We build closed chambers in which hospital pharmacies and laboratories prepare drugs. Vials and syringes are still handled through gloves, and we want a small white six-axis robot arm to take over.

1. Volume is 300 arms a year. Works cost is at most 12,000 euros each, with tooling written off over the first 600.
2. Payload is 4 kg, gripper included. Reach is 505.8 mm from the shoulder axis to the wrist centre. The tool may load the fourth and fifth axes with 8.5 N·m each and the sixth with 4 N·m.
3. The first three axes turn at 160°/s or more, the wrist axes at 300°/s or more. The arm returns to a point within 0.1 mm.
4. Stations stand all round the arm and close to its foot. It needs a whole turn at the base, and an elbow that folds at least 140° from straight.
5. Mass is at most 25 kg.
6. The foot fits within 210 x 260 mm. We cut the chamber's floor plate to suit and can reach it from below. No cable or hose may show in the chamber.
7. The arm is sealed to IP65 and wiped daily with 70% alcohol.
8. Our grippers have four M5 screws on a 40 mm circle, and pins of 4 and 5 mm on opposite sides, 20 and 18 mm from the centre. They need two air lines at 6 bar, 24 V at 0.5 A and seven signals.
9. Our drive cabinet stands outside and feeds 200 V servo motors. The arm holds its pose when power fails, and still knows it after three months switched off.
10. A technician can change a motor or seal without cutting a wire.
11. The maker is a medium-sized machine builder with milling, turning, sheet cutting, painting and assembly. Its suppliers cover forging, plastics and rubber moulding, all common kinds of casting, extrusion, gears, electronics and cable making.

# The design

**What the shoulder has to hold**

The worst case is the arm stretched out level. The tool's 8.5 N·m with 4 kg puts the payload 217 mm beyond the wrist centre, so 723 mm from the shoulder. For the links I estimate 3.7 kg of upper arm, 4.0 of elbow, 1.7 of wrist carrier and 2.7 of wrist. Together they load the shoulder with about 65 N·m. Reaching 180°/s in 0.25 s is 12.6 rad/s², and on some 3.6 kg·m² that adds 45 N·m. So J2 must hold 65 and push 110.

The reach sets the links. With 250 mm of upper arm, 255 of forearm and the forearm's axis 20 above the elbow's, 250 + √(255² + 20²) = 505.8 mm.

**Hollow joints, with the motors beside them**

No cable may show, so the wiring must pass through the joints. An ordinary motor in line with its gear would fill the bore. I put each motor beside its axis, drive a hollow gear by a toothed belt, and keep the bore for the harness.

Planetary gears are cheaper, but 3 arc minutes of play over 506 mm is 0.44 mm. Strain wave units have practically none, and they bring a crossed roller bearing that carries the link. J2 gets size 25 at 160:1, J1 and J3 size 20 at 120:1, J4 size 17 at 50:1, J5 and J6 size 14 at 80:1. A size 25 at J1 would need a 121 mm seal seat, which leaves 3.5 mm of wall in a 128 mm column. Size 20 sees about 110 N·m of tilt there and is allowed 187. J2's peak of 204 would pass that, so the controller must cap J2's torque.

J2's 200 W motor gives 0.64 N·m at 3000 rpm. Times 44/36, 160 and 75% that is 93 N·m; I count on 87 after seal drag, and 204 at peak. J1 needs about 14 rad/s² x 4 kg·m² = 56 N·m to start and has 113. J3 holds about 30 of its rated 40.5. J4 has 12 for the tool's 8.5, and J6 has 5.7 for 4. J5 has 10: the 1.5 left over carries the wrist's own 2.7 kg up to 57 mm off the axis. With J6's gear and the flange in front and J5's motor behind, I estimate its centre at about 30 mm.

Speeds are 200, 180, 225, 700, 500 and 350°/s. J3 is the tightest: 37.5 rpm x 121 x 40/26 = 6980 rpm, on a motor good for 7000.

Servos with brakes from a catalogue are too long for slim covers. I have the motors built to order round stock stators, with a thin brake and a kit encoder. That costs some freedom of supply.

**An arm with one side**

A forked upper arm would need a second cheek outside the elbow's motors, where the elbow already reaches 109 mm from the middle plane. It would also add joints to seal. One arm beside the elbow keeps the pair about 205 mm wide. The forearm's neck has a radius of 48, though, and the arm's inner face lies only 26 to 37 from the middle plane. So I hollow the arm's front edge, and the neck swings into the hollow. The elbow then folds to 155°.

The upper arm is an open tub with 6 mm walls. At its waist two sides about 35 deep and a floor 96 wide give some 1.1 million mm⁴, so 110 N·m makes about 5 MPa. Stiffness governs, not strength. An open tub is soft in twist, and its cover sits mostly on sponge and adds little. The sag repeats with the load, but the swing after a stop has to be worked out against the 0.1 mm; if it is too much, the tub needs a closed section.

The wrist hangs on one hollow cheek. I would like J5's motor in that cheek, to lighten the wrist, but the cheek is 60 mm deep and the motor 68 long. Both wrist motors go into the wrist body.

**Metal, tooling and the cost aim**

Milling the links from solid wastes metal: the base alone would start as a block of about 16 kg. Die casting suits the walls, but I reckon 40,000 euros a die, or 67 euros on every casting over 600 arms, and a die can't pull the hollow rooms of most of the links. The six links are therefore sand cast in A356 round cores, with walls of mostly 4 to 7 mm, drafted sides and 1.5 mm of stock on machined faces. The five covers are investment cast, which allows walls of 2.4 to 3.5 mm from cheap wax tools. Flat pieces are laser cut, round ones turned; neither needs a tool of its own.

**Keeping alcohol out and grease in**

J1 to J5 each have a 2 mm gap between the links. At J1 to J4 a moulded fluoroelastomer seal closes it with a radial lip on stainless steel and a face lip on a bright-rolled ring, with food-grade grease between. J5 and J6 take bought seals with a wiper. Covers sit on silicone sponge, 1.5 mm thick and squeezed to 1; steel rings at the rim screws set that squeeze. A membrane breather under the foot keeps pressure off the seals, and two plugged ports on the turret serve the leak test.

**Stops**

At J2, J3 and J5 a steel block on the gear runs in a groove between polyurethane pads. Of these, J3 loads its dowels most: its peak of 113 N·m at 41.5 mm is 2720 N, or 385 MPa of shear in one 3 mm hardened dowel. Running into a stop at full speed can load it more; pads and dowels have to be sized for that before release. A fixed block can't allow a whole turn, so at J1 it pushes a loose dog that meets the pads. The controller limits J4 and J6.

**Wires that twist**

Loose, greased strands cross J1 to J5 inside PTFE-lined tubes. J4's 270° over 130 mm of axial length is about 2100°/m, against 2200 allowed for the encoder pairs. The air hoses must share the twist over their whole free 450 mm, which makes 600°/m. At J6 a swivel with a slip ring carries air, 24 V and signals, so nothing twists there.

The harness is four looms. They part at plugs in the base and at a comb under the arm cover, so a loom can be drawn back through its joint. Power, signals and air enter a well under the foot, where four blind M8 threads take the mounting screws. A lithium cell on a board in the base keeps the turn counters alive.

**Order of assembly**

Seals, pillars, tubes and pads go into the painted castings first. The turret, with its two gears and J2's drive, goes on the base and is screwed from below, and J1's drive follows through the bottom. Then come upper arm, elbow, hub and carrier, and wrist. The looms are threaded and clamped, J5's motor goes in last, and the covers close. For service the bottom plate opens on J1's drive, the shoulder dome on J2's, the elbow dome on those of J3 and J4, and the wrist cap on those of J5 and J6.

**Check against the brief**

1. Cost: not costed; quotes have to be set against the 12,000 euros. Sand and investment casting, laser-cut plates and stock stators serve it.
2. Reach: met, 505.8 mm. Payload and tool moments: met by the drives' ratings, on my estimated link masses and wrist centre.
3. Speed: met, 180°/s at the slowest main axis and 350 at the slowest wrist axis. Repeatability: to be tested.
4. Whole turn: met, ±180°. Fold: met, 155°.
5. Mass: estimated at 22.8 kg without the wiring, which leaves 2.2 kg for it; to be weighed.
6. Foot: met, 190 x 227 mm over the rear screw heads. Hidden cables: met.
7. IP65 and the paint under alcohol: to be tested.
8. Gripper face, air, 24 V and signals: met; the swivel has two air lines and nine circuits of 1 A.
9. 200 V: met. Holding: missed. Every motor has a brake, but it acts through the belt, so it is to be tested at full load, and a torn belt or a removed motor at J2 or J3 would still drop the arm on someone's hands. Before release the chamber must get a cradle for the wrist, and locks that let hands in, gloved or not, only while the arm lies there. Where the cradle stands among the stations, and what tells the locks that the arm lies in it, has to be worked out with the chamber's designers. Memory: met; 0.2 mA from a cell of about 2.4 Ah lasts 12,000 hours.
10. Service: met by the plugs.

The weak spots stay open. The hoses need a life test, and so do the encoder pairs, only 6% under their limit; if either fails, J4's range must shrink. J3 has almost no speed in reserve at 225°/s, though the 160 asked for takes only 4960 rpm. At 7 mm the deck under J1's stop groove would see an estimated 48 MPa at J2's peak, close to what cast aluminium endures, and if it cracks, the whole arm comes down. So the deck there is 9 mm thick, and the column 2 mm taller for it: in bending that makes about 48 x (7/9)² = 29 MPa. The notch at the groove's 1.5 mm corner comes on top and must be calculated; if it leads back to 48, the deck has to be thicker still. It still needs a fatigue test, emergency stops included. The model doesn't have the chamber's cradle and locks.

design.py (build123d, millimetres) builds the pieces and their assembly, and ends with product, the parts list, where each made piece names the folder of its shop programs. Its other words: bodies: what moves as one, the first standing still; joins: how the copies of a body hold; joints: a tree, each at 0 in the pose drawn; couples: gears, screws, belts and cables; followers: pushed along until they touch; order: each copy with the way it comes from, and how far; show: about six seconds of the product at work; stands: false if it is held, hung or bolted down; mounted: what a wall, door or bench holds; pushed: stays until it is moved on; yearly: how many are made in a year; spec: the ratings, loads, sizes and flows of such a product; drives: what moves each axis; tools: tool points with their payload; harnesses: wires and cables with their ends, holds and runs, cut to length. Part 1 of 4:

FILE: design.py
"""Six-axis cleanroom arm for drug preparation: 4 kg payload, 505.8 mm reach, all services inside."""
import math
from bisect import bisect
from contextlib import contextmanager
from dataclasses import dataclass
from functools import cache
from itertools import accumulate, groupby, pairwise

from build123d import *


# ---------------------------------------------------------------- Axes
SHOULDER_HEIGHT, UPPER_ARM, ELBOW_OFFSET, FOREARM, HAND = 282, 250, 20, 255, 108
POSE = {1: -117, 2: 20, 3: 75, 4: -44, 5: 62, 6: -4}  # J3 counts from the straight arm toward the floor
RANGE = {1: (-180, 180), 2: (-95, 135), 3: (-60, 155), 4: (-270, 270), 5: (-120, 120), 6: (-270, 270)}
SPEED = {1: 200, 2: 180, 3: 225, 4: 700, 5: 500, 6: 350}

BASE = Location()
TURRET = Rot(0, 0, 90 + POSE[1])
ARM = TURRET * Pos(0, 0, SHOULDER_HEIGHT) * Rot(0, POSE[2], 0)
ELBOW = ARM * Pos(0, 0, UPPER_ARM) * Rot(0, POSE[3] - 90, 0)
CARRIER = ELBOW * Pos(FOREARM, 0, ELBOW_OFFSET) * Rot(POSE[4], 0, 0)
WRIST = CARRIER * Rot(0, POSE[5], 0)
FLANGE = WRIST * Rot(POSE[6], 0, 0)

# ---------------------------------------------------------------- Outer sizes
GAP = 2  # between two links, filled by the seal's flange and its face ring
COLUMN_R, TURRET_FOOT, TURRET_FACE = 64, 140, -6
SHOULDER_R, ELBOW_R, ELBOW_FACE = 72, 55.5, -32
TURRET_COLLAR_R = SHOULDER_R - 1.5
NECK_R, NECK_END = 48, 160
WRIST_R, WRIST_FACE, NOSE_R, NOSE_END, NOSE_EDGE = 38.5, 19, 39, 97, 2
CARRIER_START = NECK_END + GAP - FOREARM
ARM_RIM, ARM_OUTSIDE, ARM_EDGE = -72, -96, 28
DOME_FLAT = 117
DRAFT = math.tan(math.radians(1.2))

FOOT_HEIGHT, FOOT_OVAL, FOOT_SHIFT = 18, (95, 113), -10
SKIRT, SCALLOP = [(0, 0), (0.2, 4), (0.4, 8), (0.6, 12.5), (0.75, 17), (0.87, 23), (0.95, 30), (1, 38)], (12, 44)  # the way from rim to column, and the rise
LOBES, LOBE_R = [(x, y) for x in (-61, 61) for y in (62, -90)], 26
PLATE_SIZE, PLATE_CORNER, PLATE_EDGE, PLATE_MIDDLE, PLATE_SCREWS, BOX_FACE = (126, 132), 20, 1, 68, (108, 111), -116
BULGE_WIDTH, BULGE_END, BULGE_HEIGHT, BULGE_CORNER = 104, 95, 122, 33

# Rows of a sculpted link: station, u0 to u1 across, v0 to v1 high, u and v of the widest lines, fullness toward u0 and u1.
TURRET_ROWS = [  # along z; u is y, v is x
    (130, -64, 64, -64, 64, 0, 0, 2, 2), (150, -64, 64, -64, 64, 0, 0, 2, 2), (168, -61.5, 65, -64, 64, 0, 0, 2.12, 2),
    (184, -56, 74, -63.5, 63.5, 3, 0, 2.45, 2), (200, -53, 97, -64, 64, 11, 0, 2.3, 2), (226, -58, 117, -69.5, 69.5, 16, 0, 2.4, 1.95),
    (272, -70, 126, -74, 74, 18, 0, 2.6, 2)]
TURRET_TOP = (358, 18, 0, 2.25)  # station, u and v of the tip, fullness
ELBOW_ROWS = [  # along -x; u is y, v is z
    (168, -48.5, 48.5, -28.5, 68.5, 0, 20, 2, 2), (151, -48.5, 48.5, -28.5, 68.5, 0, 20, 2, 2), (139, -46, 49.5, -26, 66, 0, 20, 2, 2),
    (120, -44, 57, -25, 64, 0, 19, 2, 2.15), (102, -44, 66, -26, 63, 1, 18, 2, 2.3), (88, -44, 72, -34, 63, 4, 17.5, 2.2, 2.3),
    (70, -48, 80, -48, 64, 8, 16.5, 2.6, 2.3), (40, -58, 96, -57, 70, 13, 15, 3.6, 2.3), (15, -63, 106, -60, 73, 17, 14, 4, 2.3), (-4, -64, 109, -60, 73, 19, 13.5, 4, 2.3)]
ELBOW_TAIL = (-80, 34, 10, 2.1)
ELBOW_PARTING = Plane(Pos(0, 0, 13.5) * Rot(0, -2.5, 0))  # through the widest lines
CARRIER_ROWS = [  # along x
    (-102, -48, 48, -48, 48, 0, 0, 2, 2), (-95, -48, 48, -48, 48, 0, 0, 2, 2), (-87, -48, 61, -48, 48, 0, 0, 2, 2),
    (-70, -48, 72, -47.5, 47.5, 4, 0, 2.1, 2.6), (-45, -48, 79, -46, 46, 20, 0, 2.8, 2.8), (-15, -48, 81, -45, 45, 34, 0, 4, 2.55),
    (0, -48, 81, -44.5, 44.5, 36, 0, 4, 2.5)]
CARRIER_TIP = (45.5, 36, 0, 2)
WRIST_ROWS = [  # along -x
    (104, -39, 39, -39, 39, 0, 0, 2, 2), (88, -39, 39, -39, 39, 0, 0, 2, 2), (77, -39.5, 39, -39, 39, 0, 0, 2, 2),
    (70, -49, 39, -39, 39, 0, 0, 2.1, 2), (62, -65, 39, -37, 37, -5, 0, 2.7, 2), (54, -69.5, 39, -35, 35, -10, 0, 3, 2), (46, -72, 39, -36.5, 36.5, -14, 0, 3, 2),
    (25, -77, 41, -42, 42, -18, 0, 3, 2.8), (-5, -79, 44, -44, 44, -20, 0, 3, 3.2)]
WRIST_TAIL = (-56, -22, 0, 2.15)
ARM_BELLY = [(54, 53), (38, 75), (22, 102), (10, 131), (5.5, 155), (10, 176), (24, 197)]
ARM_BACK = [(-50, 279), (-68, 258), (-83, 232), (-92, 203), (-93, 170), (-86, 127), (-78.5, 84), (-73, 45)]

# What is cut out of a link for its neighbour: corners (a, b, radius), and how far they have moved 70 to each side.
LEDGE = [(-90, 191, 0), (-19, 194, 12), (-4.5, 209, 12), (-4.5, 390, 0), (-90, 390, 0)], (4, -11)
RAMP = [(-130, -30.5, 0), (69, -30.5, 10), (86, -52, 0), (86, -90, 0), (-130, -90, 0)], (4, 4)
SCOOP = [(-75, -62, 0), (-60, -22, 40), (-59, 22, 9), (75, 22, 0), (75, -62, 0)], (-22, 5)
WAIST = [(-80, 18, 0), (47, 18, 4), (60, 44, 0), (60, 70, 0), (-80, 70, 0)], (5, -5)
ARM_FLOOR = [(-26, -100), (-26, 110), (-37, 165), (-37, 330)]  # the arm's inner face, as (y, z)

AROUND = 32  # points on a section
ALONG_X, ALONG_Z = Plane.YZ, Plane(origin=(0, 0, 0), x_dir=(0, 1, 0), z_dir=(0, 0, 1))


# ---------------------------------------------------------------- Sculpted bodies
def polar(r, angle):
    return r * math.cos(math.radians(angle)), r * math.sin(math.radians(angle))


def spaced(points, count):
    """Points at even steps along a closed outline."""
    points = [*points, points[0]]
    run = [0, *accumulate(math.dist(a, b) for a, b in zip(points, points[1:]))]
    spots = [(bisect(run, s := run[-1] * k / count) - 1, s) for k in range(count)]
    return [tuple(a + (b - a) * (s - run[i]) / (run[i + 1] - run[i]) for a, b in zip(points[i], points[i + 1])) for i, s in spots]


def oval(station, u0, u1, v0, v1, um, vm, n0, n1):
    fine = []
    for step in range(720):
        c, s = polar(1, 180 + step / 2)
        n = n1 if c > 0 else n0
        r = (abs(c) ** n + abs(s) ** n) ** (-1 / n)
        fine.append((um + r * c * (u1 - um if c > 0 else um - u0), vm + r * s * (v1 - vm if s > 0 else vm - v0), station))
    return [Vector(p) for p in spaced(fine, AROUND)]


def closed(rows, tip, across=None):
    """The rows with a dome from the last one to the tip; across is its fullness in u, where that differs."""
    (x, u0, u1, v0, v1, um, vm, n0, n1), (end, ut, vt, n) = rows[-1], tip
    dome = []
    for angle in (12, 24, 36, 48, 60, 70, 79, 86 if across is None else 88.5):
        c, s = polar(1, angle)
        fv, t = c ** (2 / n), s ** (2 / n)
        fu = (1 - t ** (across or n)) ** (1 / (across or n))
        u, v = um + (ut - um) * t * t, vm + (vt - vm) * t * t
        dome.append((x + (end - x) * t, u + (u0 - um) * fu, u + (u1 - um) * fu, v + (v0 - vm) * fv, v + (v1 - vm) * fv, u, v, 2 + (n0 - 2) * fu, 2 + (n1 - 2) * fu))
    return [*rows, *dome]


def even(rows, count=36):
    """Rows at even steps, on curves that pass through the given ones without overshooting."""
    steps = [math.hypot(b[0] - a[0], max(abs(v - u) for u, v in zip(a[1:5], b[1:5]))) for a, b in zip(rows, rows[1:])]
    rates = [[(v - u) / h for u, v in zip(a, b)] for a, b, h in zip(rows, rows[1:], steps)]
    mean = lambda p, q, g, h: math.copysign(min(abs(p * h + q * g) / (g + h), 3 * abs(p), 3 * abs(q)), p) if p * q > 0 else 0
    slopes = [rates[0], *([mean(p, q, g, h) for p, q in zip(a, b)] for a, b, g, h in zip(rates, rates[1:], steps, steps[1:])), rates[-1]]
    out = []
    for i in range(count):
        s, k = i * sum(steps) / (count - 1), 0
        while k < len(steps) - 1 and s > steps[k]:
            s, k = s - steps[k], k + 1
        t, h = s / steps[k], steps[k]
        out.append([(1 + 2 * t) * (1 - t) ** 2 * a + t * (1 - t) ** 2 * h * p + t * t * (3 - 2 * t) * b + t * t * (t - 1) * h * q for a, b, p, q in zip(rows[k], rows[k + 1], slopes[k], slopes[k + 1])])
    return out


def lofted(rings, wall=0):
    """A smooth solid through rings of points; with a wall, the room inside it."""
    rings, last, count = [list(ring) for ring in rings], len(rings) - 1, len(rings[0])
    if wall:
        normal = lambda i, k: (rings[i][(k + 1) % count] - rings[i][k - 1]).cross(rings[min(i + 1, last)][k] - rings[max(i - 1, 0)][k]).normalized()
        outward = math.copysign(1, sum(normal(0, k).dot(p - rings[0][0]) for k, p in enumerate(rings[0])))
        axis = (rings[0][count // 3] - rings[0][0]).cross(rings[0][2 * count // 3] - rings[0][0]).normalized()
        rings = [[p - normal(i, k) * (wall * outward) for k, p in enumerate(ring)] for i, ring in enumerate(rings)]
        for i in (0, last):
            level = sum(p.dot(axis) for p in rings[i]) / count
            rings[i] = [p + axis * (level - p.dot(axis)) for p in rings[i]]
    return Solid.make_loft([Wire([Edge.make_spline(ring, periodic=True, parameters=list(range(count + 1)))]) for ring in rings])


def sculpted(rows, plane, wall):
    return lofted([[plane.from_local_coords(p) for p in oval(*row)] for row in even(rows)], wall)


@cache
def turret_form(wall=0):
    return sculpted(closed(TURRET_ROWS, TURRET_TOP), ALONG_Z, wall)


@cache
def elbow_form(wall=0):
    return sculpted(closed(ELBOW_ROWS, ELBOW_TAIL), ALONG_X, wall)


@cache
def carrier_form(wall=0):
    return sculpted(closed(CARRIER_ROWS, CARRIER_TIP, 3), ALONG_X, wall)


@cache
def wrist_form(wall=0):
    return sculpted(closed(WRIST_ROWS, WRIST_TAIL, 3.4), ALONG_X, wall)


@cache
def arm_outline(inset=0):
    """The upper arm seen along J2, as points (x, z)."""
    shoulder = [polar(SHOULDER_R, a) for a in range(170, 381, 15)]
    elbow = [(x, z + UPPER_ARM) for x, z in (polar(ELBOW_R, a) for a in range(-35, 116, 25))]
    line = Edge.make_spline([Vector(p) for p in shoulder[7:] + ARM_BELLY + elbow + ARM_BACK + shoulder[:7]], periodic=True)
    spots = [(line.position_at(k / 56), line.tangent_at(k / 56)) for k in range(56)]
    return [(p.X - t.Y * inset, p.Y + t.X * inset) for p, t in spots]


def arm_ring(y, inset):
    return [Vector(x, y, z) for x, z in arm_outline(inset)]


def arm_cover_form(wall=0):
    depth = ARM_RIM - ARM_OUTSIDE
    return lofted([arm_ring(ARM_RIM + 3 - (depth + 3 - wall) * s, ARM_EDGE - (ARM_EDGE - wall) * c) for c, s in (polar(1, a) for a in range(0, 89, 11))])


def rod(d, start, end):
    start, end = Vector(start), Vector(end)
    return Solid.make_cylinder(d / 2, (end - start).length, Plane(start, z_dir=end - start))


def turned(profile, at=(0, 0)):
    """A solid of revolution about an upright axis, from (radius, z) corners."""
    corners = [p for p, q in zip(profile, [*profile[1:], profile[0]]) if math.dist(p, q) > 1e-6]
    return Solid.revolve(Face(Wire.make_polygon([(r, 0, z) for r, z in corners])), 360, Axis.Z).moved(Pos(*at) * Rot(0, 0, 7))


def outline(corners):
    """A face from (x, y, radius) corners."""
    face = Face(Wire.make_polygon([c[:2] for c in corners]))
    for x, y, radius in corners:
        if radius:
            face = face.fillet_2d(radius, [face.vertices().sort_by_distance((x, y, 0))[0]])
    return face


def crowned(cut, plane, wall=0):
    """A cutter whose faces fall away to both sides of its plane, which gives the casting its draft."""
    corners, (dx, dy) = cut
    points = [Vector(c[:2]) for c in corners]
    turn = math.copysign(1, sum(a.cross(b).Z for a, b in zip(points, points[1:] + points[:1])))
    normals = [(b - a).normalized().cross(Vector(0, 0, turn)) for a, b in zip(points[-1:] + points, points + points[:1])]
    moved = [p + (m + n) * (wall / (1 + m.dot(n))) for p, m, n in zip(points, normals, normals[1:])]
    wire = outline([(p.X, p.Y, c[2] and c[2] + wall) for p, c in zip(moved, corners)]).outer_wire()
    return Solid.make_loft([plane * Pos(dx * k * k, dy * k * k, 70 * k) * wire for k in (-1.2, 0, 1.2)])


def beyond(plane, start=0):
    """All that lies in front of a plane."""
    return Solid.make_box(900, 900, 400, Plane(plane.from_local_coords((-450, -450, start)), plane.x_dir, plane.z_dir))


# ---------------------------------------------------------------- Machined features
PITCH = {3: 0.5, 4: 0.7, 5: 0.8, 8: 1.25}
CLEARANCE, CLOSE = {3: 3.4, 4: 4.5, 5: 5.5}, {3: 3.2, 4: 4.3}  # ISO 273 medium and fine
HEAD = {3: 5.5, 4: 7, 5: 8.5, 8: 13}
COUNTERSINK = {3: 6.72, 4: 8.96}  # ISO 10642
EARTH_THREAD = 6.6
LEAD = 0.5  # lead-in chamfer of every seat
EDGE_BREAK, RING_EDGE_BREAK = 0.3, 0.2  # on the cut edges that a hand meets: of base and turret, and of the thin face rings
STOCK = 1.5  # on the machined faces of a casting
POINT = math.tan(math.radians(20))  # of a 140 degree drill


@dataclass
class Bore:
    """A round pocket from top down to floor; with an island, a ring. A fit is bored to size and has a lead-in."""
    name: str
    d: float
    top: float
    floor: float
    at: tuple = ((0, 0),)
    fit: bool = False
    island: float = 0

    def solids(self):
        r, lead, inner = self.d / 2, LEAD * (self.fit and not self.island), self.island / 2
        profile = [(inner, self.floor), (r, self.floor), *([(r, self.top - lead), (r + lead + 0.2, self.top + 0.2)] if lead else [(r, self.top + 0.2)]), (inner, self.top + 0.2)]
        return [turned(profile, at) for at in self.at]


class Notch(Bore):
    """A round bite out of an edge."""


@dataclass
class BackFace:
    """A face on the far side of a wall, at top; the cutter reaches it through a passage."""
    name: str
    d: float
    top: float
    floor: float
    passage: float
    at: tuple = ((0, 0),)

    def solids(self):
        return [turned([(0, self.floor), (self.d / 2, self.floor), (self.d / 2, self.top), (0, self.top)], at) for at in self.at]


@dataclass
class Holes:
    """Drilled holes from top down to floor; "tap" and "ream" finish them, and a blind one is drilled deeper."""
    name: str
    d: float
    top: float
    floor: float
    at: tuple
    finish: str = "drill"
    blind: bool = False

    @property
    def drill(self):
        return {"drill": self.d, "ream": self.d - 0.2, "tap": self.d - PITCH.get(self.d, 0)}[self.finish]

    @property
    def drilled_to(self):
        return self.floor - self.blind * {"drill": 0, "ream": 1, "tap": 3 * PITCH.get(self.d, 0)}[self.finish]

    def solids(self):
        r, core, end = self.d / 2, self.drill / 2, self.drilled_to
        bottom = [(core, self.floor), (core, end), (0, end - core * POINT)] if self.blind else [(0, self.floor)]
        return [turned([(0, self.top + 0.2), (r, self.top + 0.2), (r, self.floor), *bottom], at) for at in self.at]


@dataclass
class Groove:
    """An arc slot with round ends."""
    name: str
    width: float
    top: float
    floor: float
    radius: float
    start: float
    end: float
    corner: float = 0  # radius between floor and walls

    def solids(self):
        r, w, mid = self.radius, self.width / 2, (self.start + self.end) / 2
        tip = lambda angle, side: Vector(polar(r, angle)) + Vector(polar(w, angle + 90 * side))
        edges = [Edge.make_three_point_arc(*(Vector(polar(r + side * w, a)) for a in (self.start, mid, self.end))) for side in (-1, 1)]
        edges += [Edge.make_three_point_arc(Vector(polar(r - w, a)), tip(a, side), Vector(polar(r + w, a))) for a, side in ((self.start, -1), (self.end, 1))]
        slot = Solid.extrude(Face(Wire(edges)), (0, 0, self.top - self.floor + 0.2)).moved(Pos(0, 0, self.floor))
        return [slot.fillet(self.corner, slot.edges().group_by(Axis.Z)[0]) if self.corner else slot]


@dataclass
class Pocket:
    """A flat pocket inside (x, y, radius) corners."""
    name: str
    corners: list
    top: float
    floor: float

    def solids(self):
        return [Solid.extrude(outline(self.corners), (0, 0, self.top - self.floor + 0.2)).moved(Pos(0, 0, self.floor))]


def machine(*setups):
    """Cuts the features of each (plane, features) out of the part being built."""
    for plane, features in setups:
        add([plane * solid for feature in features for solid in feature.solids()], mode=Mode.SUBTRACT, clean=False)


def circle(d, angles):
    return [polar(d / 2, a) for a in angles]


# ---------------------------------------------------------------- Drives
@dataclass(frozen=True)
class Gear:
    """A hollow hat-type strain wave unit. z = 0 is its flange face, z = length its circular spline's face."""
    size: int
    od: float
    spline: float
    ring: float  # height of flange and outer ring
    length: float
    outer_circle: float
    outer_count: int
    inner_circle: float
    inner_angles: tuple
    screw: int
    flexspline: float
    bore: float
    shaft: float
    bearing: tuple  # name, outside, width
    seal: tuple  # at each end of the shaft: bore, outside, width
    teeth: int  # of its pulley
    grams: int

    @property
    def outer_holes(self):
        return circle(self.outer_circle, [(k + 0.5) * 360 / self.outer_count for k in range(self.outer_count)])

    @property
    def relief(self):
        """Height of the room over the outer screws."""
        return self.ring + self.screw + 0.5

    @property
    def hub(self):
        """The pulley's seat, which passes through bearing and seal."""
        return min(self.shaft - 2, self.seal[0] - 1)

    @property
    def boss(self):
        """From the gear's face to the back of the shoulder behind the pulley's seal."""
        return self.bearing[2] + self.seal[2] + 1

    @property
    def far_seat(self):
        """From the gear's face to the shoulder behind the shim."""
        return self.bearing[2] + END_FLOAT + SHIM

    @property
    def far_seal(self):
        """And to the back of the seal there."""
        return self.far_seat + self.seal[2]

    @property
    def dowel(self):
        """Diameter and length of the stop block's two dowels."""
        return self.screw, 2 * self.screw + 4

    @property
    def dowel_holes(self):
        return circle(self.outer_circle - 1, (-90 / self.outer_count, 90 / self.outer_count))


@dataclass(frozen=True)
class Frame:
    """A servo motor's mounting sizes, with the plate that takes it."""
    size: int
    body: float
    pilot: float
    bolt_circle: float
    angles: tuple
    screw: int
    flange: float
    shaft: float
    key: tuple  # DIN 6885: width, length, depth in the shaft
    brake: tuple  # diameter, length
    encoder: tuple
    plate: float


BELT_PITCH, CORD_LINE, BELT_BACK, PULLEY_RIM, TOOTH = 3, 0.38, 1.2, 1.5, (2, 1.25)  # HTD 3M; a gap's width and depth
SHIM, END_FLOAT, TUBE_FLANGE, FLAT, CIRCLIP = 0.5, 0.04, 1.5, 0.7, 0.8
SEAL_DEPTH, SEAL_SECTION, SEAL_FLANGE, WEAR_WALL, WEAR_SEAT, FACE_RING = 4.5, 4, 0.9, 1.5, 5, 0.5
LIP_SQUEEZE, FACE_LIP, FACE_LIP_BEND = 0.4, 4, 0.6  # of a radial lip; the face lip's reach, and how far its ring bends it back
SEAL_TRACK, BOSS_WALL = 0.1, 3.5  # a shaft seal's track is ground so much under size, and the bearing passes it freely; the metal round that seal
PRESS, NOSE_PRESS, RING_PRESS, SLIP = 0.04, 0.06, 0.09, 0.03  # on the shaft's diameter; thin rings take the tighter press
BEARING_FLOAT, JOURNAL_PRESS = 0.01, 0.01  # H7 seats, k5 shafts; the C3 bearings keep 0.005 of their clearance or more
BOND, SHAFT_PLAY = 0.05, 0.01  # play of a seat that takes retaining compound, and of a motor's h6 shaft in its pulley
EIGHT_OF_TWELVE, TWELVE = (15, 75, 105, 165, 195, 255, 285, 345), tuple(range(15, 360, 30))
GEAR_14 = Gear(14, 70, 50, 16.5, 23.5, 64, 8, 44, EIGHT_OF_TWELVE, 3, 35, 14, 20, (6704, 27, 4), (18, 24, 3), 28, 450)
GEAR_17 = Gear(17, 80, 60, 19, 26.5, 74, 12, 54, EIGHT_OF_TWELVE, 3, 42, 19, 25, (6805, 37, 7), (25, 32, 4), 34, 630)
GEAR_20 = Gear(20, 90, 70, 20.5, 29, 84, 12, 62, TWELVE, 3, 50, 21, 30, (6806, 42, 7), (30, 37, 4), 40, 890)
GEAR_25 = Gear(25, 110, 85, 22, 34, 102, 12, 77, TWELVE, 4, 63, 29, 35, (6807, 47, 7), (35, 42, 4), 44, 1440)
FRAME_40 = Frame(40, 38, 30, 46, (90, 270), 4, 4, 8, (3, 8, 1.8), (34, 17), (30, 13), 4)
FRAME_60 = Frame(60, 58, 50, 70, (45, 135, 225, 315), 5, 5, 14, (5, 12, 3), (48, 20), (36, 14), 5)


@dataclass(frozen=True)
class Drive:
    """One joint. Its z runs from the link that holds the gear's flange to the link that holds its circular spline."""
    number: int
    gear: Gear
    ratio: int
    frame: Frame
    watts: int
    motor_length: float
    motor_grams: int
    angle: float  # toward the motor
    socket: float  # where the motor's sockets point, from that direction
    teeth: int  # of the motor's pulley
    belt_length: int
    belt: float  # width
    pillar_circle: float
    pillar_angles: tuple  # from the motor's direction
    clocked: float = 0  # of the inner bolt circle
    encoder_turn: float = 0  # of its socket, from the power socket

    @property
    def side(self):
        """The way along z to the motor."""
        return 1 if self.number == 1 else -1

    def wheel(self, on_motor):
        """A pulley's teeth and outer radius."""
        teeth = self.teeth if on_motor else self.gear.teeth
        return teeth, round(teeth * BELT_PITCH / math.tau - CORD_LINE, 2)

    @property
    def centres(self):
        spans, step = self.belt_length - (self.gear.teeth + self.teeth) * BELT_PITCH / 2, (self.gear.teeth - self.teeth) * BELT_PITCH / math.pi
        return round((spans + math.sqrt(spans ** 2 - 2 * step ** 2)) / 4, 1)

    @property
    def wall(self):
        return self.gear.bearing[2] + {1: 6, 2: 4.5, 4: 3.5, 5: 4}.get(self.number, 2.5)

    @property
    def far_wall(self):
        return self.gear.bearing[2] + 5

    @property
    def pulley_start(self):
        return max(self.wall + (self.gear.screw + 1 if self.side > 0 else 1.5), self.gear.boss + 0.5)

    @property
    def pulley_length(self):
        return self.belt + 1.5

    @property
    def plate_start(self):
        return self.pulley_start + self.pulley_length + (1.5 if self.number == 6 else 2)

    @property
    def motor_face(self):
        return self.plate_start + self.frame.plate

    @property
    def motor_shaft(self):
        return self.motor_face - self.pulley_start - 1

    @property
    def shaft_end(self):
        return self.pulley_start + self.pulley_length + 1 + 0.08 * self.gear.shaft

    @property
    def pillar(self):
        """Its diameter and its thread."""
        return (8, 3) if self.gear.size == 14 else (9, 4)

    @property
    def pillars(self):
        return circle(self.pillar_circle, [self.angle + self.side * a for a in self.pillar_angles])

    @property
    def inner_holes(self):
        return circle(self.gear.inner_circle, [self.clocked + a for a in self.gear.inner_angles])


# Axis, gear, ratio; the motor's frame, watts, length, grams, direction, sockets and pulley; belt; pillars.
# No catalogue servo with a brake goes under these covers. The motors are built to order, as robot motors are: a stock stator (27, 38 and 50 long for 30, 60 and 100 W,
# 51 for 200 W), a short shaft, and a thin brake and a kit encoder without housings of their own, since the arm is their enclosure
J1 = Drive(1, GEAR_20, 120, FRAME_60, 200, 85, 1200, 270, 180, 40, 216, 9, 84, (90, 180, -90))
J2 = Drive(2, GEAR_25, 160, FRAME_60, 200, 85, 1200, 270, 90, 36, 213, 9, 74, (80, 180, -80))
J3 = Drive(3, GEAR_20, 120, FRAME_40, 100, 80, 600, 150, -130, 26, 183, 6, 62, (75, 165, -75))
J4 = Drive(4, GEAR_17, 50, FRAME_40, 100, 80, 600, -8, -50, 30, 171, 6, 55, (56, -56))
J5 = Drive(5, GEAR_14, 80, FRAME_40, 60, 68, 490, 180, 130, 28, 144, 6, 47, (70, -70), 45)
J6 = Drive(6, GEAR_14, 80, FRAME_40, 30, 57, 380, 180, -150, 24, 150, 6, 47, (66, -66), encoder_turn=-25)
DRIVES = J1, J2, J3, J4, J5, J6

# Each joint's plane in the link on the gear's flange side, and in the link on its spline side.
DOWN, OUTWARD, FORWARD, INWARD = ((1, 0, 0), (0, 0, -1)), ((1, 0, 0), (0, -1, 0)), ((0, 1, 0), (1, 0, 0)), ((1, 0, 0), (0, 1, 0))
J1_AT, J2_AT, J3_AT, J4_AT, J5_AT, J6_AT = 154, -10, -15, 124, 23, 70
FLANGE_SIDE = {J1: Plane((0, 0, J1_AT), *DOWN), J2: Plane((0, J2_AT, SHOULDER_HEIGHT), *OUTWARD), J3: Plane((0, J3_AT, 0), *OUTWARD),
               J4: Plane((J4_AT, 0, ELBOW_OFFSET), *FORWARD), J5: Plane((0, J5_AT, 0), *INWARD), J6: Plane((J6_AT, 0, 0), *FORWARD)}
SPLINE_SIDE = {J1: FLANGE_SIDE[J1], J2: Plane((0, J2_AT, 0), *OUTWARD), J3: Plane((0, J3_AT, UPPER_ARM), *OUTWARD),
               J4: Plane((J4_AT - FOREARM, 0, 0), *FORWARD), J5: FLANGE_SIDE[J5], J6: FLANGE_SIDE[J6]}
# Where the flange side's link ends, on the joint's z.
SEAM = {J1: J1_AT - TURRET_FOOT, J2: J2_AT - TURRET_FACE, J3: J3_AT - ELBOW_FACE, J4: NECK_END - J4_AT, J5: WRIST_FACE - J5_AT, J6: NOSE_END - J6_AT}


@dataclass(frozen=True)
class Stop:
    """A block, dowelled to the gear's outer ring, runs in a groove of the next link, between two long pads. The gear's peak torque puts under 40 MPa on a pad."""
    at: float  # the block's angle on the flange side
    zero: float  # and on the spline side, with the axis at 0
    sense: int
    radius: float  # of the groove
    width: float
    depth: float
    seat: float  # the block's thickness under its screws
    pad: float  # degrees from a pad's face to the centre of its round end
    pinned: float = 0  # the axis's angle at which the zero pin goes in
    free: float = 0  # depth of the ring in which the block runs where it drives a dog
    corner: float = 0  # radius in the groove's floor, where that carries the whole robot


# J1 makes a whole turn, so its block pushes a loose dog, and the dog meets the pads.
STOPS = {J1: Stop(180, 90, -1, 42, 10, 8, 4, 26, free=4, corner=1.5), J2: Stop(90, 90, 1, 51, 10, 12, 10, 28), J3: Stop(240, 330, -1, 41, 8, 10, 8, 34), J5: Stop(180, 180, 1, 32, 8, 4, 3, 10, 90)}
OVERTRAVEL, DOG_FOOT, DOG_LUG, STOP_PLAY = 1, 16, 5, 0.3  # degrees from the range's end to the pad, half angles of the dog; play on each side
# Zero is found with a pin: through the link into the stop block at J2, J3 and J5, under their covers; laid in a notch on both sides of the seam
# at J1 and J4. J6 is then levelled by the flange's two dowel holes
ZERO_PIN, NOTCH_PIN, NOTCHES = 3, 4, {J1: (COLUMN_R, 300, 210), J4: (NECK_R, 70, 70)}  # radius, and angle on the flange side and the spline side
# Outer radius of each face ring. At J1 and J4 ring and seal end inside the notches' floor, so that the pin lies on metal alone.
FACE_RINGS = {J2: SHOULDER_R - 2, J3: ELBOW_R - 1, **{j: radius + 0.5 - NOTCH_PIN / 2 - 0.3 for j, (radius, _, _) in NOTCHES.items()}}


def facing(plane):
    """The plane seen from its other side: z and y change sign."""
    return Plane(plane.origin, plane.x_dir, -plane.z_dir)


def seen_from_behind(points):
    return [(x, -y) for x, y in points]


def bearing_seat(j, face, with_tube):
    """Each bearing takes the gear's thrust one way, from a shoulder of the shaft to one of the casting; a shim behind the far one sets the end float. A seal lies behind each."""
    g, (_, od, width), (_, seal, seal_width), name = j.gear, j.gear.bearing, j.gear.seal, f"J{j.number}"
    shoulder, floor = (g.far_seat, g.far_seal + TUBE_FLANGE) if with_tube else (width, width + seal_width + 0.2)
    return [Bore(f"{name} bearing seat", od + BEARING_FLOAT, face, face - shoulder, fit=True), Bore(f"{name} shaft seal's seat", seal, face - shoulder, face - floor, fit=True),
            Bore(f"{name} shaft passage", seal - 2, face - floor, face - floor - 3.5)]


def seal_boss(j):
    """As cast round the seal on the pulley's side, with stock on its end."""
    r, end = j.gear.seal[1] / 2 + BOSS_WALL, -j.gear.boss - STOCK
    return FLANGE_SIDE[j] * turned([(0, 1 - j.wall), (r + 0.8, 1 - j.wall), (r, end), (0, end)])


def zero_notch(j, face, spline_side=False):
    radius, on_flange_side, on_spline_side = NOTCHES[j]
    return Notch(f"J{j.number} zero notch", NOTCH_PIN, face, face - 2, [polar(radius + 0.5, -on_spline_side if spline_side else on_flange_side)])


def pillar_seats(j, face, back, points, sunk=0):
    d = j.pillar[0]
    return [Holes(f"J{j.number} pillar holes", d, face, back - 1, points, "ream"), Bore(f"J{j.number} pillar heads", d + 1.5, face, face - sunk - 2, points)]


def flange_seat(j):
    """What is machined for a joint in the link that holds the gear's outer ring."""
    g, seam, name = j.gear, SEAM[j], f"J{j.number}"
    if seam < 0:
        pilot = [Bore(f"{name} spigot", 2 * (SHOULDER_R if j is J2 else WRIST_R) + 3, 0, seam, fit=True, island=g.od + RING_PRESS)]
    elif j is J6:
        pilot = [Bore("nose ring seat", g.od + 1, seam, seam - NOSE_RING, fit=True), Bore(f"{name} gear pilot", g.od, seam - NOSE_RING, 0)]
    else:
        mouth, depth = (HUB_D + 2 * SEAL_SECTION, SEAL_DEPTH) if j is J4 else (g.od + 2 * WEAR_WALL, WEAR_SEAT)
        pilot = [Bore(f"{name} mouth", mouth, seam, seam - depth, fit=True), Bore(f"{name} gear pilot", g.od, seam - depth, 0, fit=True)]
    thread = {J1: 11.5, J4: 7, J6: 8}.get(j, j.wall + 5 * PITCH[g.screw])
    features = [*pilot, *bearing_seat(j, 0, j.side > 0), Holes(f"{name} outer bolt circle", g.screw, 0, -thread, g.outer_holes, "tap", True)]
    if j in NOTCHES:
        features.append(zero_notch(j, seam))
    if j.side < 0:
        features += [*pillar_seats(j, 0, -j.wall, j.pillars), BackFace(f"{name} seal boss", g.seal[1] + 2 * BOSS_WALL + 1, -g.boss, -g.boss - 2, g.seal[1] - 2)]
    return FLANGE_SIDE[j], features


def spline_seat(j):
    """What is machined for a joint in the link that holds the circular spline."""
    g, rim, name = j.gear, -SEAM[j] - GAP, f"J{j.number}"
    ring = g.od + 2 * WEAR_WALL
    features = [Bore(f"{name} seal seat", ring + 2 * SEAL_SECTION, rim, rim - SEAL_DEPTH, fit=True), Bore(f"{name} gear room", ring + 3, rim - SEAL_DEPTH, -g.relief),
                Bore(f"{name} spline pilot", g.spline, -g.relief, -g.length, fit=True), *bearing_seat(j, -g.length, j.side < 0),
                Holes(f"{name} inner bolt circle", CLEARANCE[g.screw], -g.length, -g.length - j.far_wall - 2, seen_from_behind(j.inner_holes))]
    stop, (start, end) = STOPS[j], pad_angles(j)
    top, radius = -g.relief - stop.free, stop.radius
    groove = Groove(f"{name} stop groove", stop.width, top, top - stop.depth, radius, -end - stop.pad, stop.pad - start, stop.corner)
    if stop.free:
        features += [Bore(f"{name} stop block's way", 2 * radius + stop.width, -g.relief, top, island=2 * radius - stop.width), groove, zero_notch(j, rim, True)]
        features += pillar_seats(j, -g.relief, -g.length - j.pulley_start, seen_from_behind(j.pillars), stop.free)
    else:
        features.append(groove)
    return facing(SPLINE_SIDE[j]), features


def zero_hole(j):
    """From under the link's cover into the stop groove."""
    g, stop = j.gear, STOPS[j]
    at = polar(stop.radius, stop.zero + stop.sense * stop.pinned)
    return SPLINE_SIDE[j], [Holes(f"J{j.number} zero pin", ZERO_PIN, g.length + j.far_wall + 3, g.relief + stop.depth - 1, [at], "ream", True)]


def block_angles(g):
    """Half the angle of the stop block's recess for its two screws, and of the whole block."""
    return [180 / g.outer_count + math.degrees((HEAD[g.screw] + 1 + 2 * lug) / g.outer_circle) for lug in (0, g.screw)]


DOG_AT, DOG_TRAVEL = STOPS[J1].zero + 180, block_angles(J1.gear)[1] + DOG_LUG + OVERTRAVEL


def pad_angles(j):
    """Where the two pads' faces stand on the spline side."""
    stop, reach = STOPS[j], block_angles(j.gear)[1] + OVERTRAVEL
    if stop.free:
        return DOG_AT - DOG_TRAVEL - DOG_FOOT, DOG_AT + DOG_TRAVEL + DOG_FOOT
    start, end = sorted(stop.zero + stop.sense * q for q in RANGE[j.number])
    return start - reach, end + reach


# ---------------------------------------------------------------- Castings
GASKET, SQUEEZED = 1.5, 1  # sponge, squeezed by a third with 0.05 MPa
GASKET_INSET = 0.2  # its bulge then lies flush with the paint
GASKET_STOP = {3: 5.5, 4: 6.6}  # the rings that set the squeeze
NOSE_RING, NOSE_LIP, HUB_D, HUB_END = 7, 1.5, 78, 46  # the nose ring's length, and its lip over the seal; the hub's end on J4's z
LEDGE_SCREWS = [(x, -27) for x in (-26, 26)]
SCOOP_SCREWS, SCOOP_SEAT = [(-21, z) for z in (-17, 17)], -63.5
NOSE_SWELL = 4  # the wrist body swells behind its nose, toward the cap; the carrier's scallops clear that while J5 presses into a stop pad
HUB_DOWEL, SLANT, SLANT_AT, SLANT_GRIP = (0, 33), 40, 32, 9  # the carrier's dowel and its third, slanted screw


@dataclass(frozen=True)
class Cover:
    """Where a cover parts from its link, and the screws that hold it, in that plane."""
    origin: tuple
    x_dir: tuple
    normal: tuple
    screws: tuple
    screw: int
    link_wall: float
    wall: float = 3
    grip: float = 5  # from the seam to the screw's head
    run_out: float = 0
    earth: tuple = ()  # the link's earth screw, and the way its wire leaves the wall

    @property
    def plane(self):
        return Plane(self.origin, self.x_dir, self.normal)

    @property
    def thread(self):
        return 2 * self.screw + 1

    def posts(self, d, start, end):
        return [self.plane * rod(d, (*at, start), (*at, end)) for at in self.screws]

    def wells(self, d, start):
        """The wells that sink the screws; in a dome they run out towards the rim."""
        if not self.run_out:
            return self.posts(d, start, 90)
        middle = sum(map(Vector, self.screws), Vector()) / len(self.screws)
        ends = [tuple(Vector(at) + (Vector(at) - middle).normalized() * self.run_out)[:2] for at in self.screws]
        return [self.plane.offset(start) * Solid.extrude(wrapped([(at, d / 2), (end, d / 2 + 2)]), (0, 0, 90)) for at, end in zip(self.screws, ends)]

    def link_holes(self):
        return self.plane, [Holes("cover screws", self.screw, 0, -self.thread, self.screws, "tap", True), Holes("earth screw", 4, 0, -EARTH_THREAD, [self.earth[:2]], "tap", True)]

    def earth_lug(self):
        x, y, angle = self.earth
        return self.plane * Pos(x, y, 4) * Rot(0, 0, angle) * Solid.extrude(wrapped([((0, 0), 4.5), ((-16, 0), 6)]), (0, 0, -16))

    def cover_holes(self):
        return facing(Plane.XY), [Holes("screw holes", CLOSE[self.screw], -SQUEEZED, -self.grip - 1, seen_from_behind(self.screws))]


# Walls, posts and sunk screws of the four domed covers
SHOULDER_DOME = Cover((0, 47, SHOULDER_HEIGHT), (1, 0, 0), (0, *polar(1, 17)), ((48, -52), (-64, 14), (13, 92)), 4, 5.5, run_out=15, earth=(58, -16, 150))
ELBOW_DOME = Cover((0, 35, 0), (*polar(1, 29), 0), (*polar(1, 119), 0), ((78, -14), (-75, -4)), 4, 5, 2.4, run_out=15, earth=(12, 47, -90))
CHEEK_COVER = Cover((0, 57, 0), (1, 0, 0), (0, 1, 0), ((6, 36.5), (6, -36.5), (-83, 11)), 3, 4, 2.5, 4, earth=(31, 4, 115))
WRIST_CAP = Cover((0, -25, 0), (*polar(1, -37), 0), (*polar(1, 233), 0), ((-38, 33.5), (-38, -33.5)), 3, 4, 2.5, 4, run_out=15, earth=(-8, -34, 110))
# The cap's front slides down a slanted pin, which holds it on its gasket; the screws at its rear keep it there
CAP_PIN, PIN_D, PIN_LENGTH, PIN_SEAT, PIN_FOOT = Plane((62, 0, 0), (0, 1, 0), (-polar(1, 37)[0], 0, polar(1, 37)[1])), 3, 16, 2.8, 7.5
BODY_PIN = Plane(WRIST_CAP.plane.location * CAP_PIN.location)


def softened(form, cutter, radius):
    """A form less a cutter, with the edge between them rounded."""
    with BuildPart() as part:
        add(form, clean=False)
        add(cutter, mode=Mode.SUBTRACT, clean=False)
        fillet(part.edges(Select.NEW), radius)
    return part.part.solid()


@cache
def turret_skin():
    collar = rod(2 * TURRET_COLLAR_R, (0, TURRET_FACE, SHOULDER_HEIGHT), (0, 3, SHOULDER_HEIGHT))
    spigot = FLANGE_SIDE[J2] * rod(J2.gear.od + 4, (0, 0, 0), (0, 0, -6))
    return softened(turret_form(), crowned(LEDGE, Plane.YZ), 5).fuse(collar, spigot)


@cache
def turret_room():
    wall = SHOULDER_DOME.link_wall
    pad = FLANGE_SIDE[J2] * rod(J2.gear.od + 6, (0, 0, 10), (0, 0, -J2.wall))
    room = turret_form(wall).cut(crowned(LEDGE, Plane.YZ, wall))
    return room.cut(beyond(FLANGE_SIDE[J1], -J1.far_wall - 3.5), pad, seal_boss(J2))


def elbow_collar(end):
    """It runs out to the parting in two small beaks"""
    beaks = [(tuple(FLANGE_SIDE[J3].to_local_coords(ELBOW_PARTING.from_local_coords((x, 0, 0))))[:2], 1) for x in (0.1 - ELBOW_R, ELBOW_R - 1.2)]
    return FLANGE_SIDE[J3] * Solid.extrude(wrapped([((0, 0), ELBOW_R), *beaks]), (0, 0, end))


@cache
def elbow_body():
    return softened(elbow_form(), crowned(RAMP, ELBOW_PARTING), 6)


def elbow_skin():
    return elbow_body().fuse(elbow_collar(SEAM[J3]))


@cache
def elbow_room():
    wall = ELBOW_DOME.link_wall
    drum = FLANGE_SIDE[J3] * rod(J3.gear.od + 11, (0, 0, 30), (0, 0, -J3.wall))
    room = elbow_form(wall).cut(crowned(RAMP, ELBOW_PARTING, wall))
    at = polar(J4.centres, J4.angle)
    belt_room = FLANGE_SIDE[J4] * rod(2 * (J4.wheel(True)[1] + BELT_BACK + 2), (*at, -J4.wall), (*at, 1 - J4.plate_start))
    return room.cut(beyond(FLANGE_SIDE[J4], -J4.wall), drum).fuse(belt_room).cut(seal_boss(J3), seal_boss(J4))


def nose_sweeps(wall=0):
    """Where the wrist's nose stands at the two ends of J5's travel; each scallops the carrier's rim."""
    r, start = NOSE_R + NOSE_SWELL + 2 + wall, WAIST[0][1][0] - 2 - wall
    nose = Solid.revolve(Plane.XZ * outline([(0, start, 0), (r, start, 9 + wall), (r, 130, 0), (0, 130, 0)]), 360, Axis.Z)
    return [Plane((0, -NOSE_SWELL, 0), (0, -1, 0), (polar(1, q)[0], 0, polar(1, q)[1])) * nose for q in RANGE[5]]


@cache
def carrier_skin():
    collar = rod(2 * WRIST_R + 10, (0, WRIST_FACE + GAP, 0), (0, 34, 0))
    return softened(softened(carrier_form(), crowned(SCOOP, Plane.XY), 3), nose_sweeps(), 1).fuse(collar)


SLANT_PLANE = Plane((J4_AT - FOREARM + HUB_END, SLANT_AT, 0), (0, 0, 1), (*polar(1, SLANT), 0))


@cache
def carrier_room():
    wall, hub = CHEEK_COVER.link_wall, J4_AT - FOREARM + HUB_END
    room = carrier_form(wall).cut(crowned(SCOOP, Plane.XY, wall)).cut(beyond(Plane.YZ, -36))
    drum = rod(2 * WRIST_R + 9, (0, 10, 0), (0, CHEEK_COVER.origin[1] + 2, 0))
    ledge = SPLINE_SIDE[J4] * turned([(HUB_D / 2 - 9, 10), (55, 10), (55, HUB_END + 4), (HUB_D / 2 - 9, HUB_END + 4)])
    posts = [rod(12, (hub - 3, y, z), (-50, y, z)) for y, z in SCOOP_SCREWS]
    return room.cut(*nose_sweeps(wall)).cut(drum, ledge, *posts, SLANT_PLANE * rod(12, (0, 0, -1), (0, 0, SLANT_GRIP + 1.5)))


@cache
def wrist_skin():
    collar = rod(2 * WRIST_R, (0, WRIST_FACE, 0), (0, 10, 0))
    spigot = FLANGE_SIDE[J5] * rod(J5.gear.od + 4, (0, 0, 0), (0, 0, -6))
    return softened(wrist_form(), crowned(WAIST, Plane.XY), 3).fuse(collar, spigot)


@cache
def wrist_room():
    wall = WRIST_CAP.link_wall
    room = wrist_form(wall).cut(beyond(FLANGE_SIDE[J6], -J6.wall), beyond(FLANGE_SIDE[J5], -J5.wall)).cut(crowned(WAIST, Plane.XY, 3.2))
    room = room.cut(BODY_PIN * rod(8, (0, 0, 9), (0, 0, -18)))
    r, way_on = J6.wheel(False)[1] + PULLEY_RIM, -J6.shaft_end - J6.pulley_length - 1
    return room.fuse(FLANGE_SIDE[J6] * turned([(0, -J6.wall), (r + 3, -J6.wall), (r + 3, -J6.shaft_end), (r + 0.6, -J6.shaft_end - 3), (r + 0.6, way_on), (0, way_on)])).cut(seal_boss(J5), seal_boss(J6))


def with_posts(room, cover):
    """A link's room less the posts that take its cover's screws and its earth screw."""
    return room.cut(*cover.posts(2.6 * cover.screw, -cover.thread - 5.5, 4), cover.earth_lug())


def make_turret():
    """Stands on the J1 gear, and carries the J2 gear and motor."""
    with BuildPart() as part:
        add(turret_skin(), clean=False)
        add([beyond(SHOULDER_DOME.plane), beyond(FLANGE_SIDE[J1], SEAM[J1])], mode=Mode.SUBTRACT, clean=False)
        add(with_posts(turret_room(), SHOULDER_DOME), mode=Mode.SUBTRACT, clean=False)
        machine(flange_seat(J1), flange_seat(J2), SHOULDER_DOME.link_holes(), *ledge_ports())
    return part.part


def ledge_ports():
    """Two screws square to the turret's crowned ledge; they plug the ports for the leak test"""
    ((y0, z0, _), (y1, z1, _), *_), (dy, dz) = LEDGE
    slope = (z1 - z0) / (y1 - y0)
    crown = (dz - dy * slope) / 70 ** 2
    planes = [Plane((x, y, z0 + slope * (y - y0) + crown * x * x), z_dir=(-2 * crown * x, -slope, 1)) for x, y in LEDGE_SCREWS]
    return [(plane, [Holes("test port", 4, 0, -7, [(0, 0)], "tap")]) for plane in planes]


def make_elbow_housing():
    """Carries the gears and motors of J3 and J4."""
    with BuildPart() as part:
        add(elbow_skin(), clean=False)
        add([beyond(ELBOW_DOME.plane), beyond(FLANGE_SIDE[J4], SEAM[J4])], mode=Mode.SUBTRACT, clean=False)
        add(with_posts(elbow_room(), ELBOW_DOME), mode=Mode.SUBTRACT, clean=False)
        machine(flange_seat(J3), flange_seat(J4), ELBOW_DOME.link_holes())
    return part.part


CHEEK_POST = (-35, -12)  # of the cable clamp, in the cover's plane


def hub_socket():
    rim = -SEAM[J4] - GAP
    return facing(SPLINE_SIDE[J4]), [Bore("hub socket", HUB_D, rim, -HUB_END, fit=True), Holes("dowel hole", 4, -HUB_END, -HUB_END - 4, seen_from_behind([HUB_DOWEL]), "ream", True),
                                     Holes("hub screws", CLEARANCE[4], -HUB_END, J4_AT - FOREARM - SCOOP_SEAT - 1, seen_from_behind(SCOOP_SCREWS)), zero_notch(J4, rim, True)]


def scoop_seats():
    return Plane.YZ, [Bore("hub screw seats", 8, SCOOP_SEAT + 6, SCOOP_SEAT, SCOOP_SCREWS)]


def slant_hole():
    return SLANT_PLANE, [Bore("slanted screw's seat", 8, SLANT_GRIP + 4, SLANT_GRIP), Holes("slanted screw's hole", CLEARANCE[4], SLANT_GRIP, -4, [(0, 0)])]


def cheek_holes():
    plane, features = CHEEK_COVER.link_holes()
    return plane, [*features, Holes("clamp post", 3, 0, -5.5, [CHEEK_POST], "tap", True)]


def make_wrist_carrier():
    """Turns with J4, and holds the wrist on one hollow cheek."""
    with BuildPart() as part:
        add(carrier_skin(), clean=False)
        add([beyond(CHEEK_COVER.plane), beyond(facing(Plane.YZ), -CARRIER_START)], mode=Mode.SUBTRACT, clean=False)
        add(with_posts(carrier_room(), CHEEK_COVER), mode=Mode.SUBTRACT, clean=False)
        machine(spline_seat(J5), zero_hole(J5), hub_socket(), scoop_seats(), slant_hole(), cheek_holes())
    return part.part


def nose_edge():
    """The rounded edge of the wrist's nose."""
    corner = outline([(NOSE_R + 0.3, SEAM[J6], NOSE_EDGE), (NOSE_R + 0.3, SEAM[J6] - 6, 0), (60, SEAM[J6] - 6, 0), (60, 50, 0), (0, 50, 0), (0, SEAM[J6], 0)])
    return FLANGE_SIDE[J6] * Solid.revolve(Plane.XZ * corner, 360, Axis.Z)


def pin_seat():
    return BODY_PIN, [Bore("pin's spot face", PIN_D + 1, PIN_SEAT, -PIN_SEAT), Holes("pin's hole", PIN_D, -PIN_SEAT, -PIN_FOOT, [(0, 0)], "ream", True)]


def pin_socket():
    seat = PIN_SEAT + SQUEEZED / CAP_PIN.z_dir.Z
    return facing(CAP_PIN), [Bore("pin's lead-in", PIN_D + 1, PIN_SEAT, -seat), Holes("pin's hole", PIN_D + 0.1, -seat, PIN_FOOT - PIN_LENGTH - 1, [(0, 0)], blind=True)]


def make_wrist_body():
    """Carries the gears and motors of J5 and J6."""
    with BuildPart() as part:
        add(wrist_skin(), clean=False)
        add([beyond(WRIST_CAP.plane), nose_edge()], mode=Mode.SUBTRACT, clean=False)
        add(with_posts(wrist_room(), WRIST_CAP), mode=Mode.SUBTRACT, clean=False)
        machine(flange_seat(J5), flange_seat(J6), WRIST_CAP.link_holes(), pin_seat())
    return part.part


def shoulder_form(wall=0):
    return softened(turret_form(wall), beyond(facing(Plane.XZ), DOME_FLAT - wall), 10 - wall)

def cover_outside(form, cover):
    """The outer body of a cover, standing on its seam, with the wells that sink its screws."""
    return cover.plane.location.inverse() * form().cut(*cover.wells(HEAD[cover.screw] + 1.5, cover.grip))


def cover_room(form, cover):
    room = cover.plane.location.inverse() * form(cover.wall).cut(*cover.wells(HEAD[cover.screw] + 5.5, -8))
    if cover is WRIST_CAP:
        room = room.cut(Pos(CAP_PIN.origin.X, 0, -8) * Solid.extrude(wrapped([((-7.5, 0), 4), ((20, 0), 5)]), (0, 0, 60)))
    return room


def domed_cover(form, cover, *setups):
    with BuildPart() as part:
        add(cover_outside(form, cover), clean=False)
        add(beyond(Plane.XY, SQUEEZED), mode=Mode.INTERSECT, clean=False)
        add(cover_room(form, cover), mode=Mode.SUBTRACT, clean=False)
        machine(cover.cover_holes(), *setups)
    return part.part


def make_shoulder_dome():
    return domed_cover(shoulder_form, SHOULDER_DOME)


def make_elbow_dome():
    return domed_cover(elbow_form, ELBOW_DOME)


def make_cheek_cover():
    return domed_cover(carrier_form, CHEEK_COVER)


def make_wrist_cap():
    return domed_cover(wrist_form, WRIST_CAP, pin_socket())


# ---------------------------------------------------------------- Upper arm
ARM_WALL, ARM_COVER_WALL, ARM_DECK, ARM_REAR_SEAT = 6, 3.5, -56, -50
ARM_RIBS, ARM_REAR_SCREWS = (112, 152), [(-74, 200), (-2, 182)]
# The two halves of the harness each have a clamp and an earth screw (x, z, direction), and their plugs meet in a comb
ARM_CLAMPS, ARM_EARTHS, COMB_AT, COMB_SCREWS = [(-30, 52, 17), (-42, 180, -15)], [(12, 59, 110), (-68, 152, 20)], (-33, ARM_RIBS[0]), (-34, 34)
ARM_POSTS = [ARM_CLAMPS[1][:2], ARM_EARTHS[1][:2], *((COMB_AT[0] + x, COMB_AT[1]) for x in COMB_SCREWS)]
COVER_SCREWS = circle(26, (0, 120, 240))
# Deck and pad are milled with their rims, to 0.05 each; posts and bridge are ground, to 0.02 each. The gasket's squeeze at the shoulder is then 0.4 to 0.6
BRIDGE_POST, BRIDGE_SHEET, BRIDGE_BLANK, BRIDGE_FEET = 30, 4.5, 5, [(-42, 0), (42, 0)]
BRIDGE_TOP = ARM_DECK - BRIDGE_POST - BRIDGE_SHEET
ARM_BOSSES, ARM_BOSS = {J2: ((0, 0), 55), J3: ((0, UPPER_ARM), 50)}, 2.5  # round the shaft seals: place and diameter; height over the deck
OUTER_SIDE = Plane((0, 0, 0), *OUTWARD)


def ruled(*rings):
    return Solid.make_loft([Wire([Edge.make_spline(ring, periodic=True, parameters=list(range(len(ring) + 1)))]) for ring in rings], ruled=True)


def past_arm_floor(wall=0):
    corners = [(y - wall, z, 40 * (0 < k < 3)) for k, (y, z) in enumerate(ARM_FLOOR)] + [(20, ARM_FLOOR[-1][1], 0), (20, ARM_FLOOR[0][1], 0)]
    return Solid.extrude(Plane.YZ.offset(-150) * outline(corners), (300, 0, 0))


def arm_cone(at, r, start, end):
    """A drafted boss along y, of radius r at its start."""
    return OUTER_SIDE * turned([(0, -start), (r, -start), (r - abs(end - start) * DRAFT, -end), (0, -end)], at)


@cache
def arm_skin(stock=0):
    sides = ruled(*(arm_ring(y, (y - ARM_RIM) * DRAFT) for y in (ARM_RIM - 4, -20)))
    collars = [arm_cone((0, 0), SHOULDER_R - 1, -40, TURRET_FACE - GAP + stock), arm_cone((0, UPPER_ARM), ELBOW_R - 0.9, -44, ELBOW_FACE - GAP + stock)]
    return softened(sides, past_arm_floor(), 5).fuse(*collars).cut(beyond(OUTER_SIDE, stock - ARM_RIM))


def rear_lugs(r):
    """What ties each of the cover's two rear screws to its wall."""
    return [wrapped([((x, z), r), ((x + side * 24, z), r + 1)]) for (x, z), side in zip(ARM_REAR_SCREWS, (-1, 1))]


@cache
def arm_room():
    room = ruled(arm_ring(ARM_RIM - 8, ARM_WALL), arm_ring(-20, ARM_WALL + 1.6)).cut(past_arm_floor(ARM_WALL))
    room = room.cut(arm_cone((0, 0), SHOULDER_R - 2.5, -10, ARM_DECK - STOCK), arm_cone((0, UPPER_ARM), ELBOW_R - 1, -10, ARM_DECK - STOCK))
    ribs = [Solid.extrude(Plane.YZ.offset(-150) * outline([(-10, z - 3.5, 0), (-52, z - 2.2, 2), (-52, z + 2.2, 2), (-10, z + 3.5, 0)]), (300, 0, 0)) for z in ARM_RIBS]
    lugs = [Solid.extrude(OUTER_SIDE * lug, (0, ARM_RIM - STOCK, 0)) for lug in rear_lugs(8)]
    bosses = [arm_cone(at, d / 2 + STOCK, ARM_DECK, ARM_DECK - ARM_BOSS - STOCK) for at, d in ARM_BOSSES.values()]
    return room.cut(*ribs, *(arm_cone(at, 7, -10, ARM_DECK - STOCK) for at in ARM_POSTS), *lugs, *bosses)


def arm_inside():
    deck, top = -ARM_DECK, ARM_BOSS - ARM_DECK
    bosses = [Bore(f"J{j.number} seal boss", d + 4, top + STOCK, top, [at]) for j, (at, d) in ARM_BOSSES.items()]
    return OUTER_SIDE, [*bosses, *(Bore(f"J{j.number} screw deck", across, top, deck, [at], True, d) for (j, (at, d)), across in zip(ARM_BOSSES.items(), (129, 74))),
                        Bore("bosses", 16, deck + STOCK, deck, ARM_POSTS), Holes("spacers, comb and earth screws", 4, deck, deck - EARTH_THREAD, [*BRIDGE_FEET, *ARM_POSTS, ARM_CLAMPS[0][:2], ARM_EARTHS[0][:2]], "tap", True)]


def arm_rear_hole():
    at = seen_from_behind(ARM_REAR_SCREWS)
    return facing(OUTER_SIDE), [Bore("cover screw's well", 8, ARM_FLOOR[-1][0], ARM_REAR_SEAT, at), Holes("cover screw's hole", CLOSE[4], ARM_REAR_SEAT, ARM_RIM - 1, at)]


def make_upper_arm():
    """A ribbed tub between the circular splines of J2 and J3; the harness runs under its cover."""
    with BuildPart() as part:
        add(arm_skin(), clean=False)
        machine(arm_inside(), spline_seat(J2), spline_seat(J3), zero_hole(J2), zero_hole(J3), arm_rear_hole())
        add(arm_room(), mode=Mode.SUBTRACT, clean=False)
    return part.part


def arm_cover_room():
    return arm_cover_form(ARM_COVER_WALL).cut(arm_cone((0, 0), 19, ARM_OUTSIDE, BRIDGE_TOP + 1), *(arm_cone(at, 6, ARM_OUTSIDE, ARM_RIM + 1) for at in ARM_REAR_SCREWS))


def arm_cover_holes():
    return facing(OUTER_SIDE), [Bore("bridge pad", 42, BRIDGE_TOP + 1, BRIDGE_TOP), Holes("screw holes", CLEARANCE[4], BRIDGE_TOP, ARM_OUTSIDE - 1, seen_from_behind(COVER_SCREWS)),
                                Holes("rear screws", 4, ARM_RIM - SQUEEZED, ARM_RIM - 9, seen_from_behind(ARM_REAR_SCREWS), "tap", True)]


def make_arm_cover():
    with BuildPart() as part:
        add(arm_cover_form(), clean=False)
        add(beyond(OUTER_SIDE, SQUEEZED - ARM_RIM), mode=Mode.INTERSECT, clean=False)
        add(arm_cover_room(), mode=Mode.SUBTRACT, clean=False)
        machine(arm_cover_holes())
    return part.part


def make_cover_bridge():
    """Stands on two posts, and carries the arm cover's three screws over the harness where it leaves J2"""
    with BuildPart() as part:
        extrude(wrapped([((0, 0), 19), *((at, 6.5) for at in BRIDGE_FEET)]), BRIDGE_SHEET, dir=(0, 0, 1))
        with Locations(*((x, y, BRIDGE_SHEET) for x, y in BRIDGE_FEET)):
            CounterSinkHole(CLEARANCE[4] / 2, COUNTERSINK[4] / 2, counter_sink_angle=90)
        with Locations(*COVER_SCREWS):
            Hole(2)
    return part.part


COMB, COMB_EAR, COMB_LEVEL, COMB_PITCH = (60, 27, 8), (5, 8.5), 20, 11  # width, height, thickness; an ear's overhang and height; the plugs' middle
COMB_PLUGS = {"motors 34": "Nano-Fit 2x5", "encoders 34": "DF11 2x5", "encoders 56": "DF11 2x5", "tool": "DF11 2x6", "motors 56": "Nano-Fit 2x5"}
PLUG_SIZE = {"Nano-Fit 2x5": (6.5, 13.5), "DF11 2x5": (5, 12), "DF11 2x6": (5, 14)}
COMB_SLOTS = {name: (k - 2) * COMB_PITCH for k, name in enumerate(COMB_PLUGS)}
HOSE_UNION, HOSE_UNIONS = (6, 20), [(side * COMB_PITCH / 2, 7) for side in (-1, 1)]


def comb_holes():
    return Plane((0, 0, 0), *INWARD), [Holes("screw holes", CLEARANCE[4], COMB_EAR[1], 0, [(x, -COMB[2] / 2) for x in COMB_SCREWS])]


def union_seats():
    """Drilled 0.2 under the unions, which the acetal grips."""
    return Plane.XY, [Holes("union seats", HOSE_UNION[0] - 0.2, COMB[2], -0.5, HOSE_UNIONS)]


def make_plug_comb():
    """Holds the plug pairs and hose unions at which the harness parts; the arm's cover keeps them in it"""
    width, height, thickness = COMB
    with BuildPart() as part:
        with BuildSketch():
            Rectangle(width, height, align=(Align.CENTER, Align.MIN))
            Rectangle(2 * (COMB_SCREWS[1] + COMB_EAR[0]), COMB_EAR[1], align=(Align.CENTER, Align.MIN))
            for name, x in COMB_SLOTS.items():
                across, high = PLUG_SIZE[COMB_PLUGS[name]]
                with Locations((x, COMB_LEVEL - high / 2 - 0.2)):
                    Rectangle(across + 0.4, height, align=(Align.CENTER, Align.MIN), mode=Mode.SUBTRACT)
        extrude(amount=thickness)
        machine(comb_holes(), union_seats())
    return part.part


# ---------------------------------------------------------------- Base
BASE_WALL, BASE_FLOOR, BASE_TOP = 7, 13, TURRET_FOOT - GAP
DECK, DECK_RIM = J1_AT - J1.gear.length - J1.wall, 3  # the seats of J1's screws, each sunk by itself so far into the deck; under the stop groove it is 9 thick, and bears 16 MPa at full load and 29 at J2's peak
PLATE_SHEET, BOTTOM_SHEET, BOTTOM_RECESS = 4, 3, 4.5
# All under the foot, and the board's bosses
HATCH = [(-54, -54, 42), (54, -54, 42), (54, 22, 40), (33, 79, 10), (-33, 79, 10), (-54, 22, 40)]
HATCH_SEAT = [(-64, -63, 48), (64, -63, 48), (64, 24, 48), (41, 87, 19), (-41, 87, 19), (-64, 24, 48)]
HATCH_SCREWS = [(side * x, y) for side in (-1, 1) for x, y in ((45, -45), (59, 8), (38.5, 77))]
WELL, WELL_ROOF, SHELF = [(-54, -109, 10), (54, -109, 10), (54, -68, 7), (-54, -68, 7)], 16, 10
RECEPTACLES, RECEPTACLE_HOLE, RECEPTACLE_PITCH = [(35, -88), (-35, -88)], 26, 26
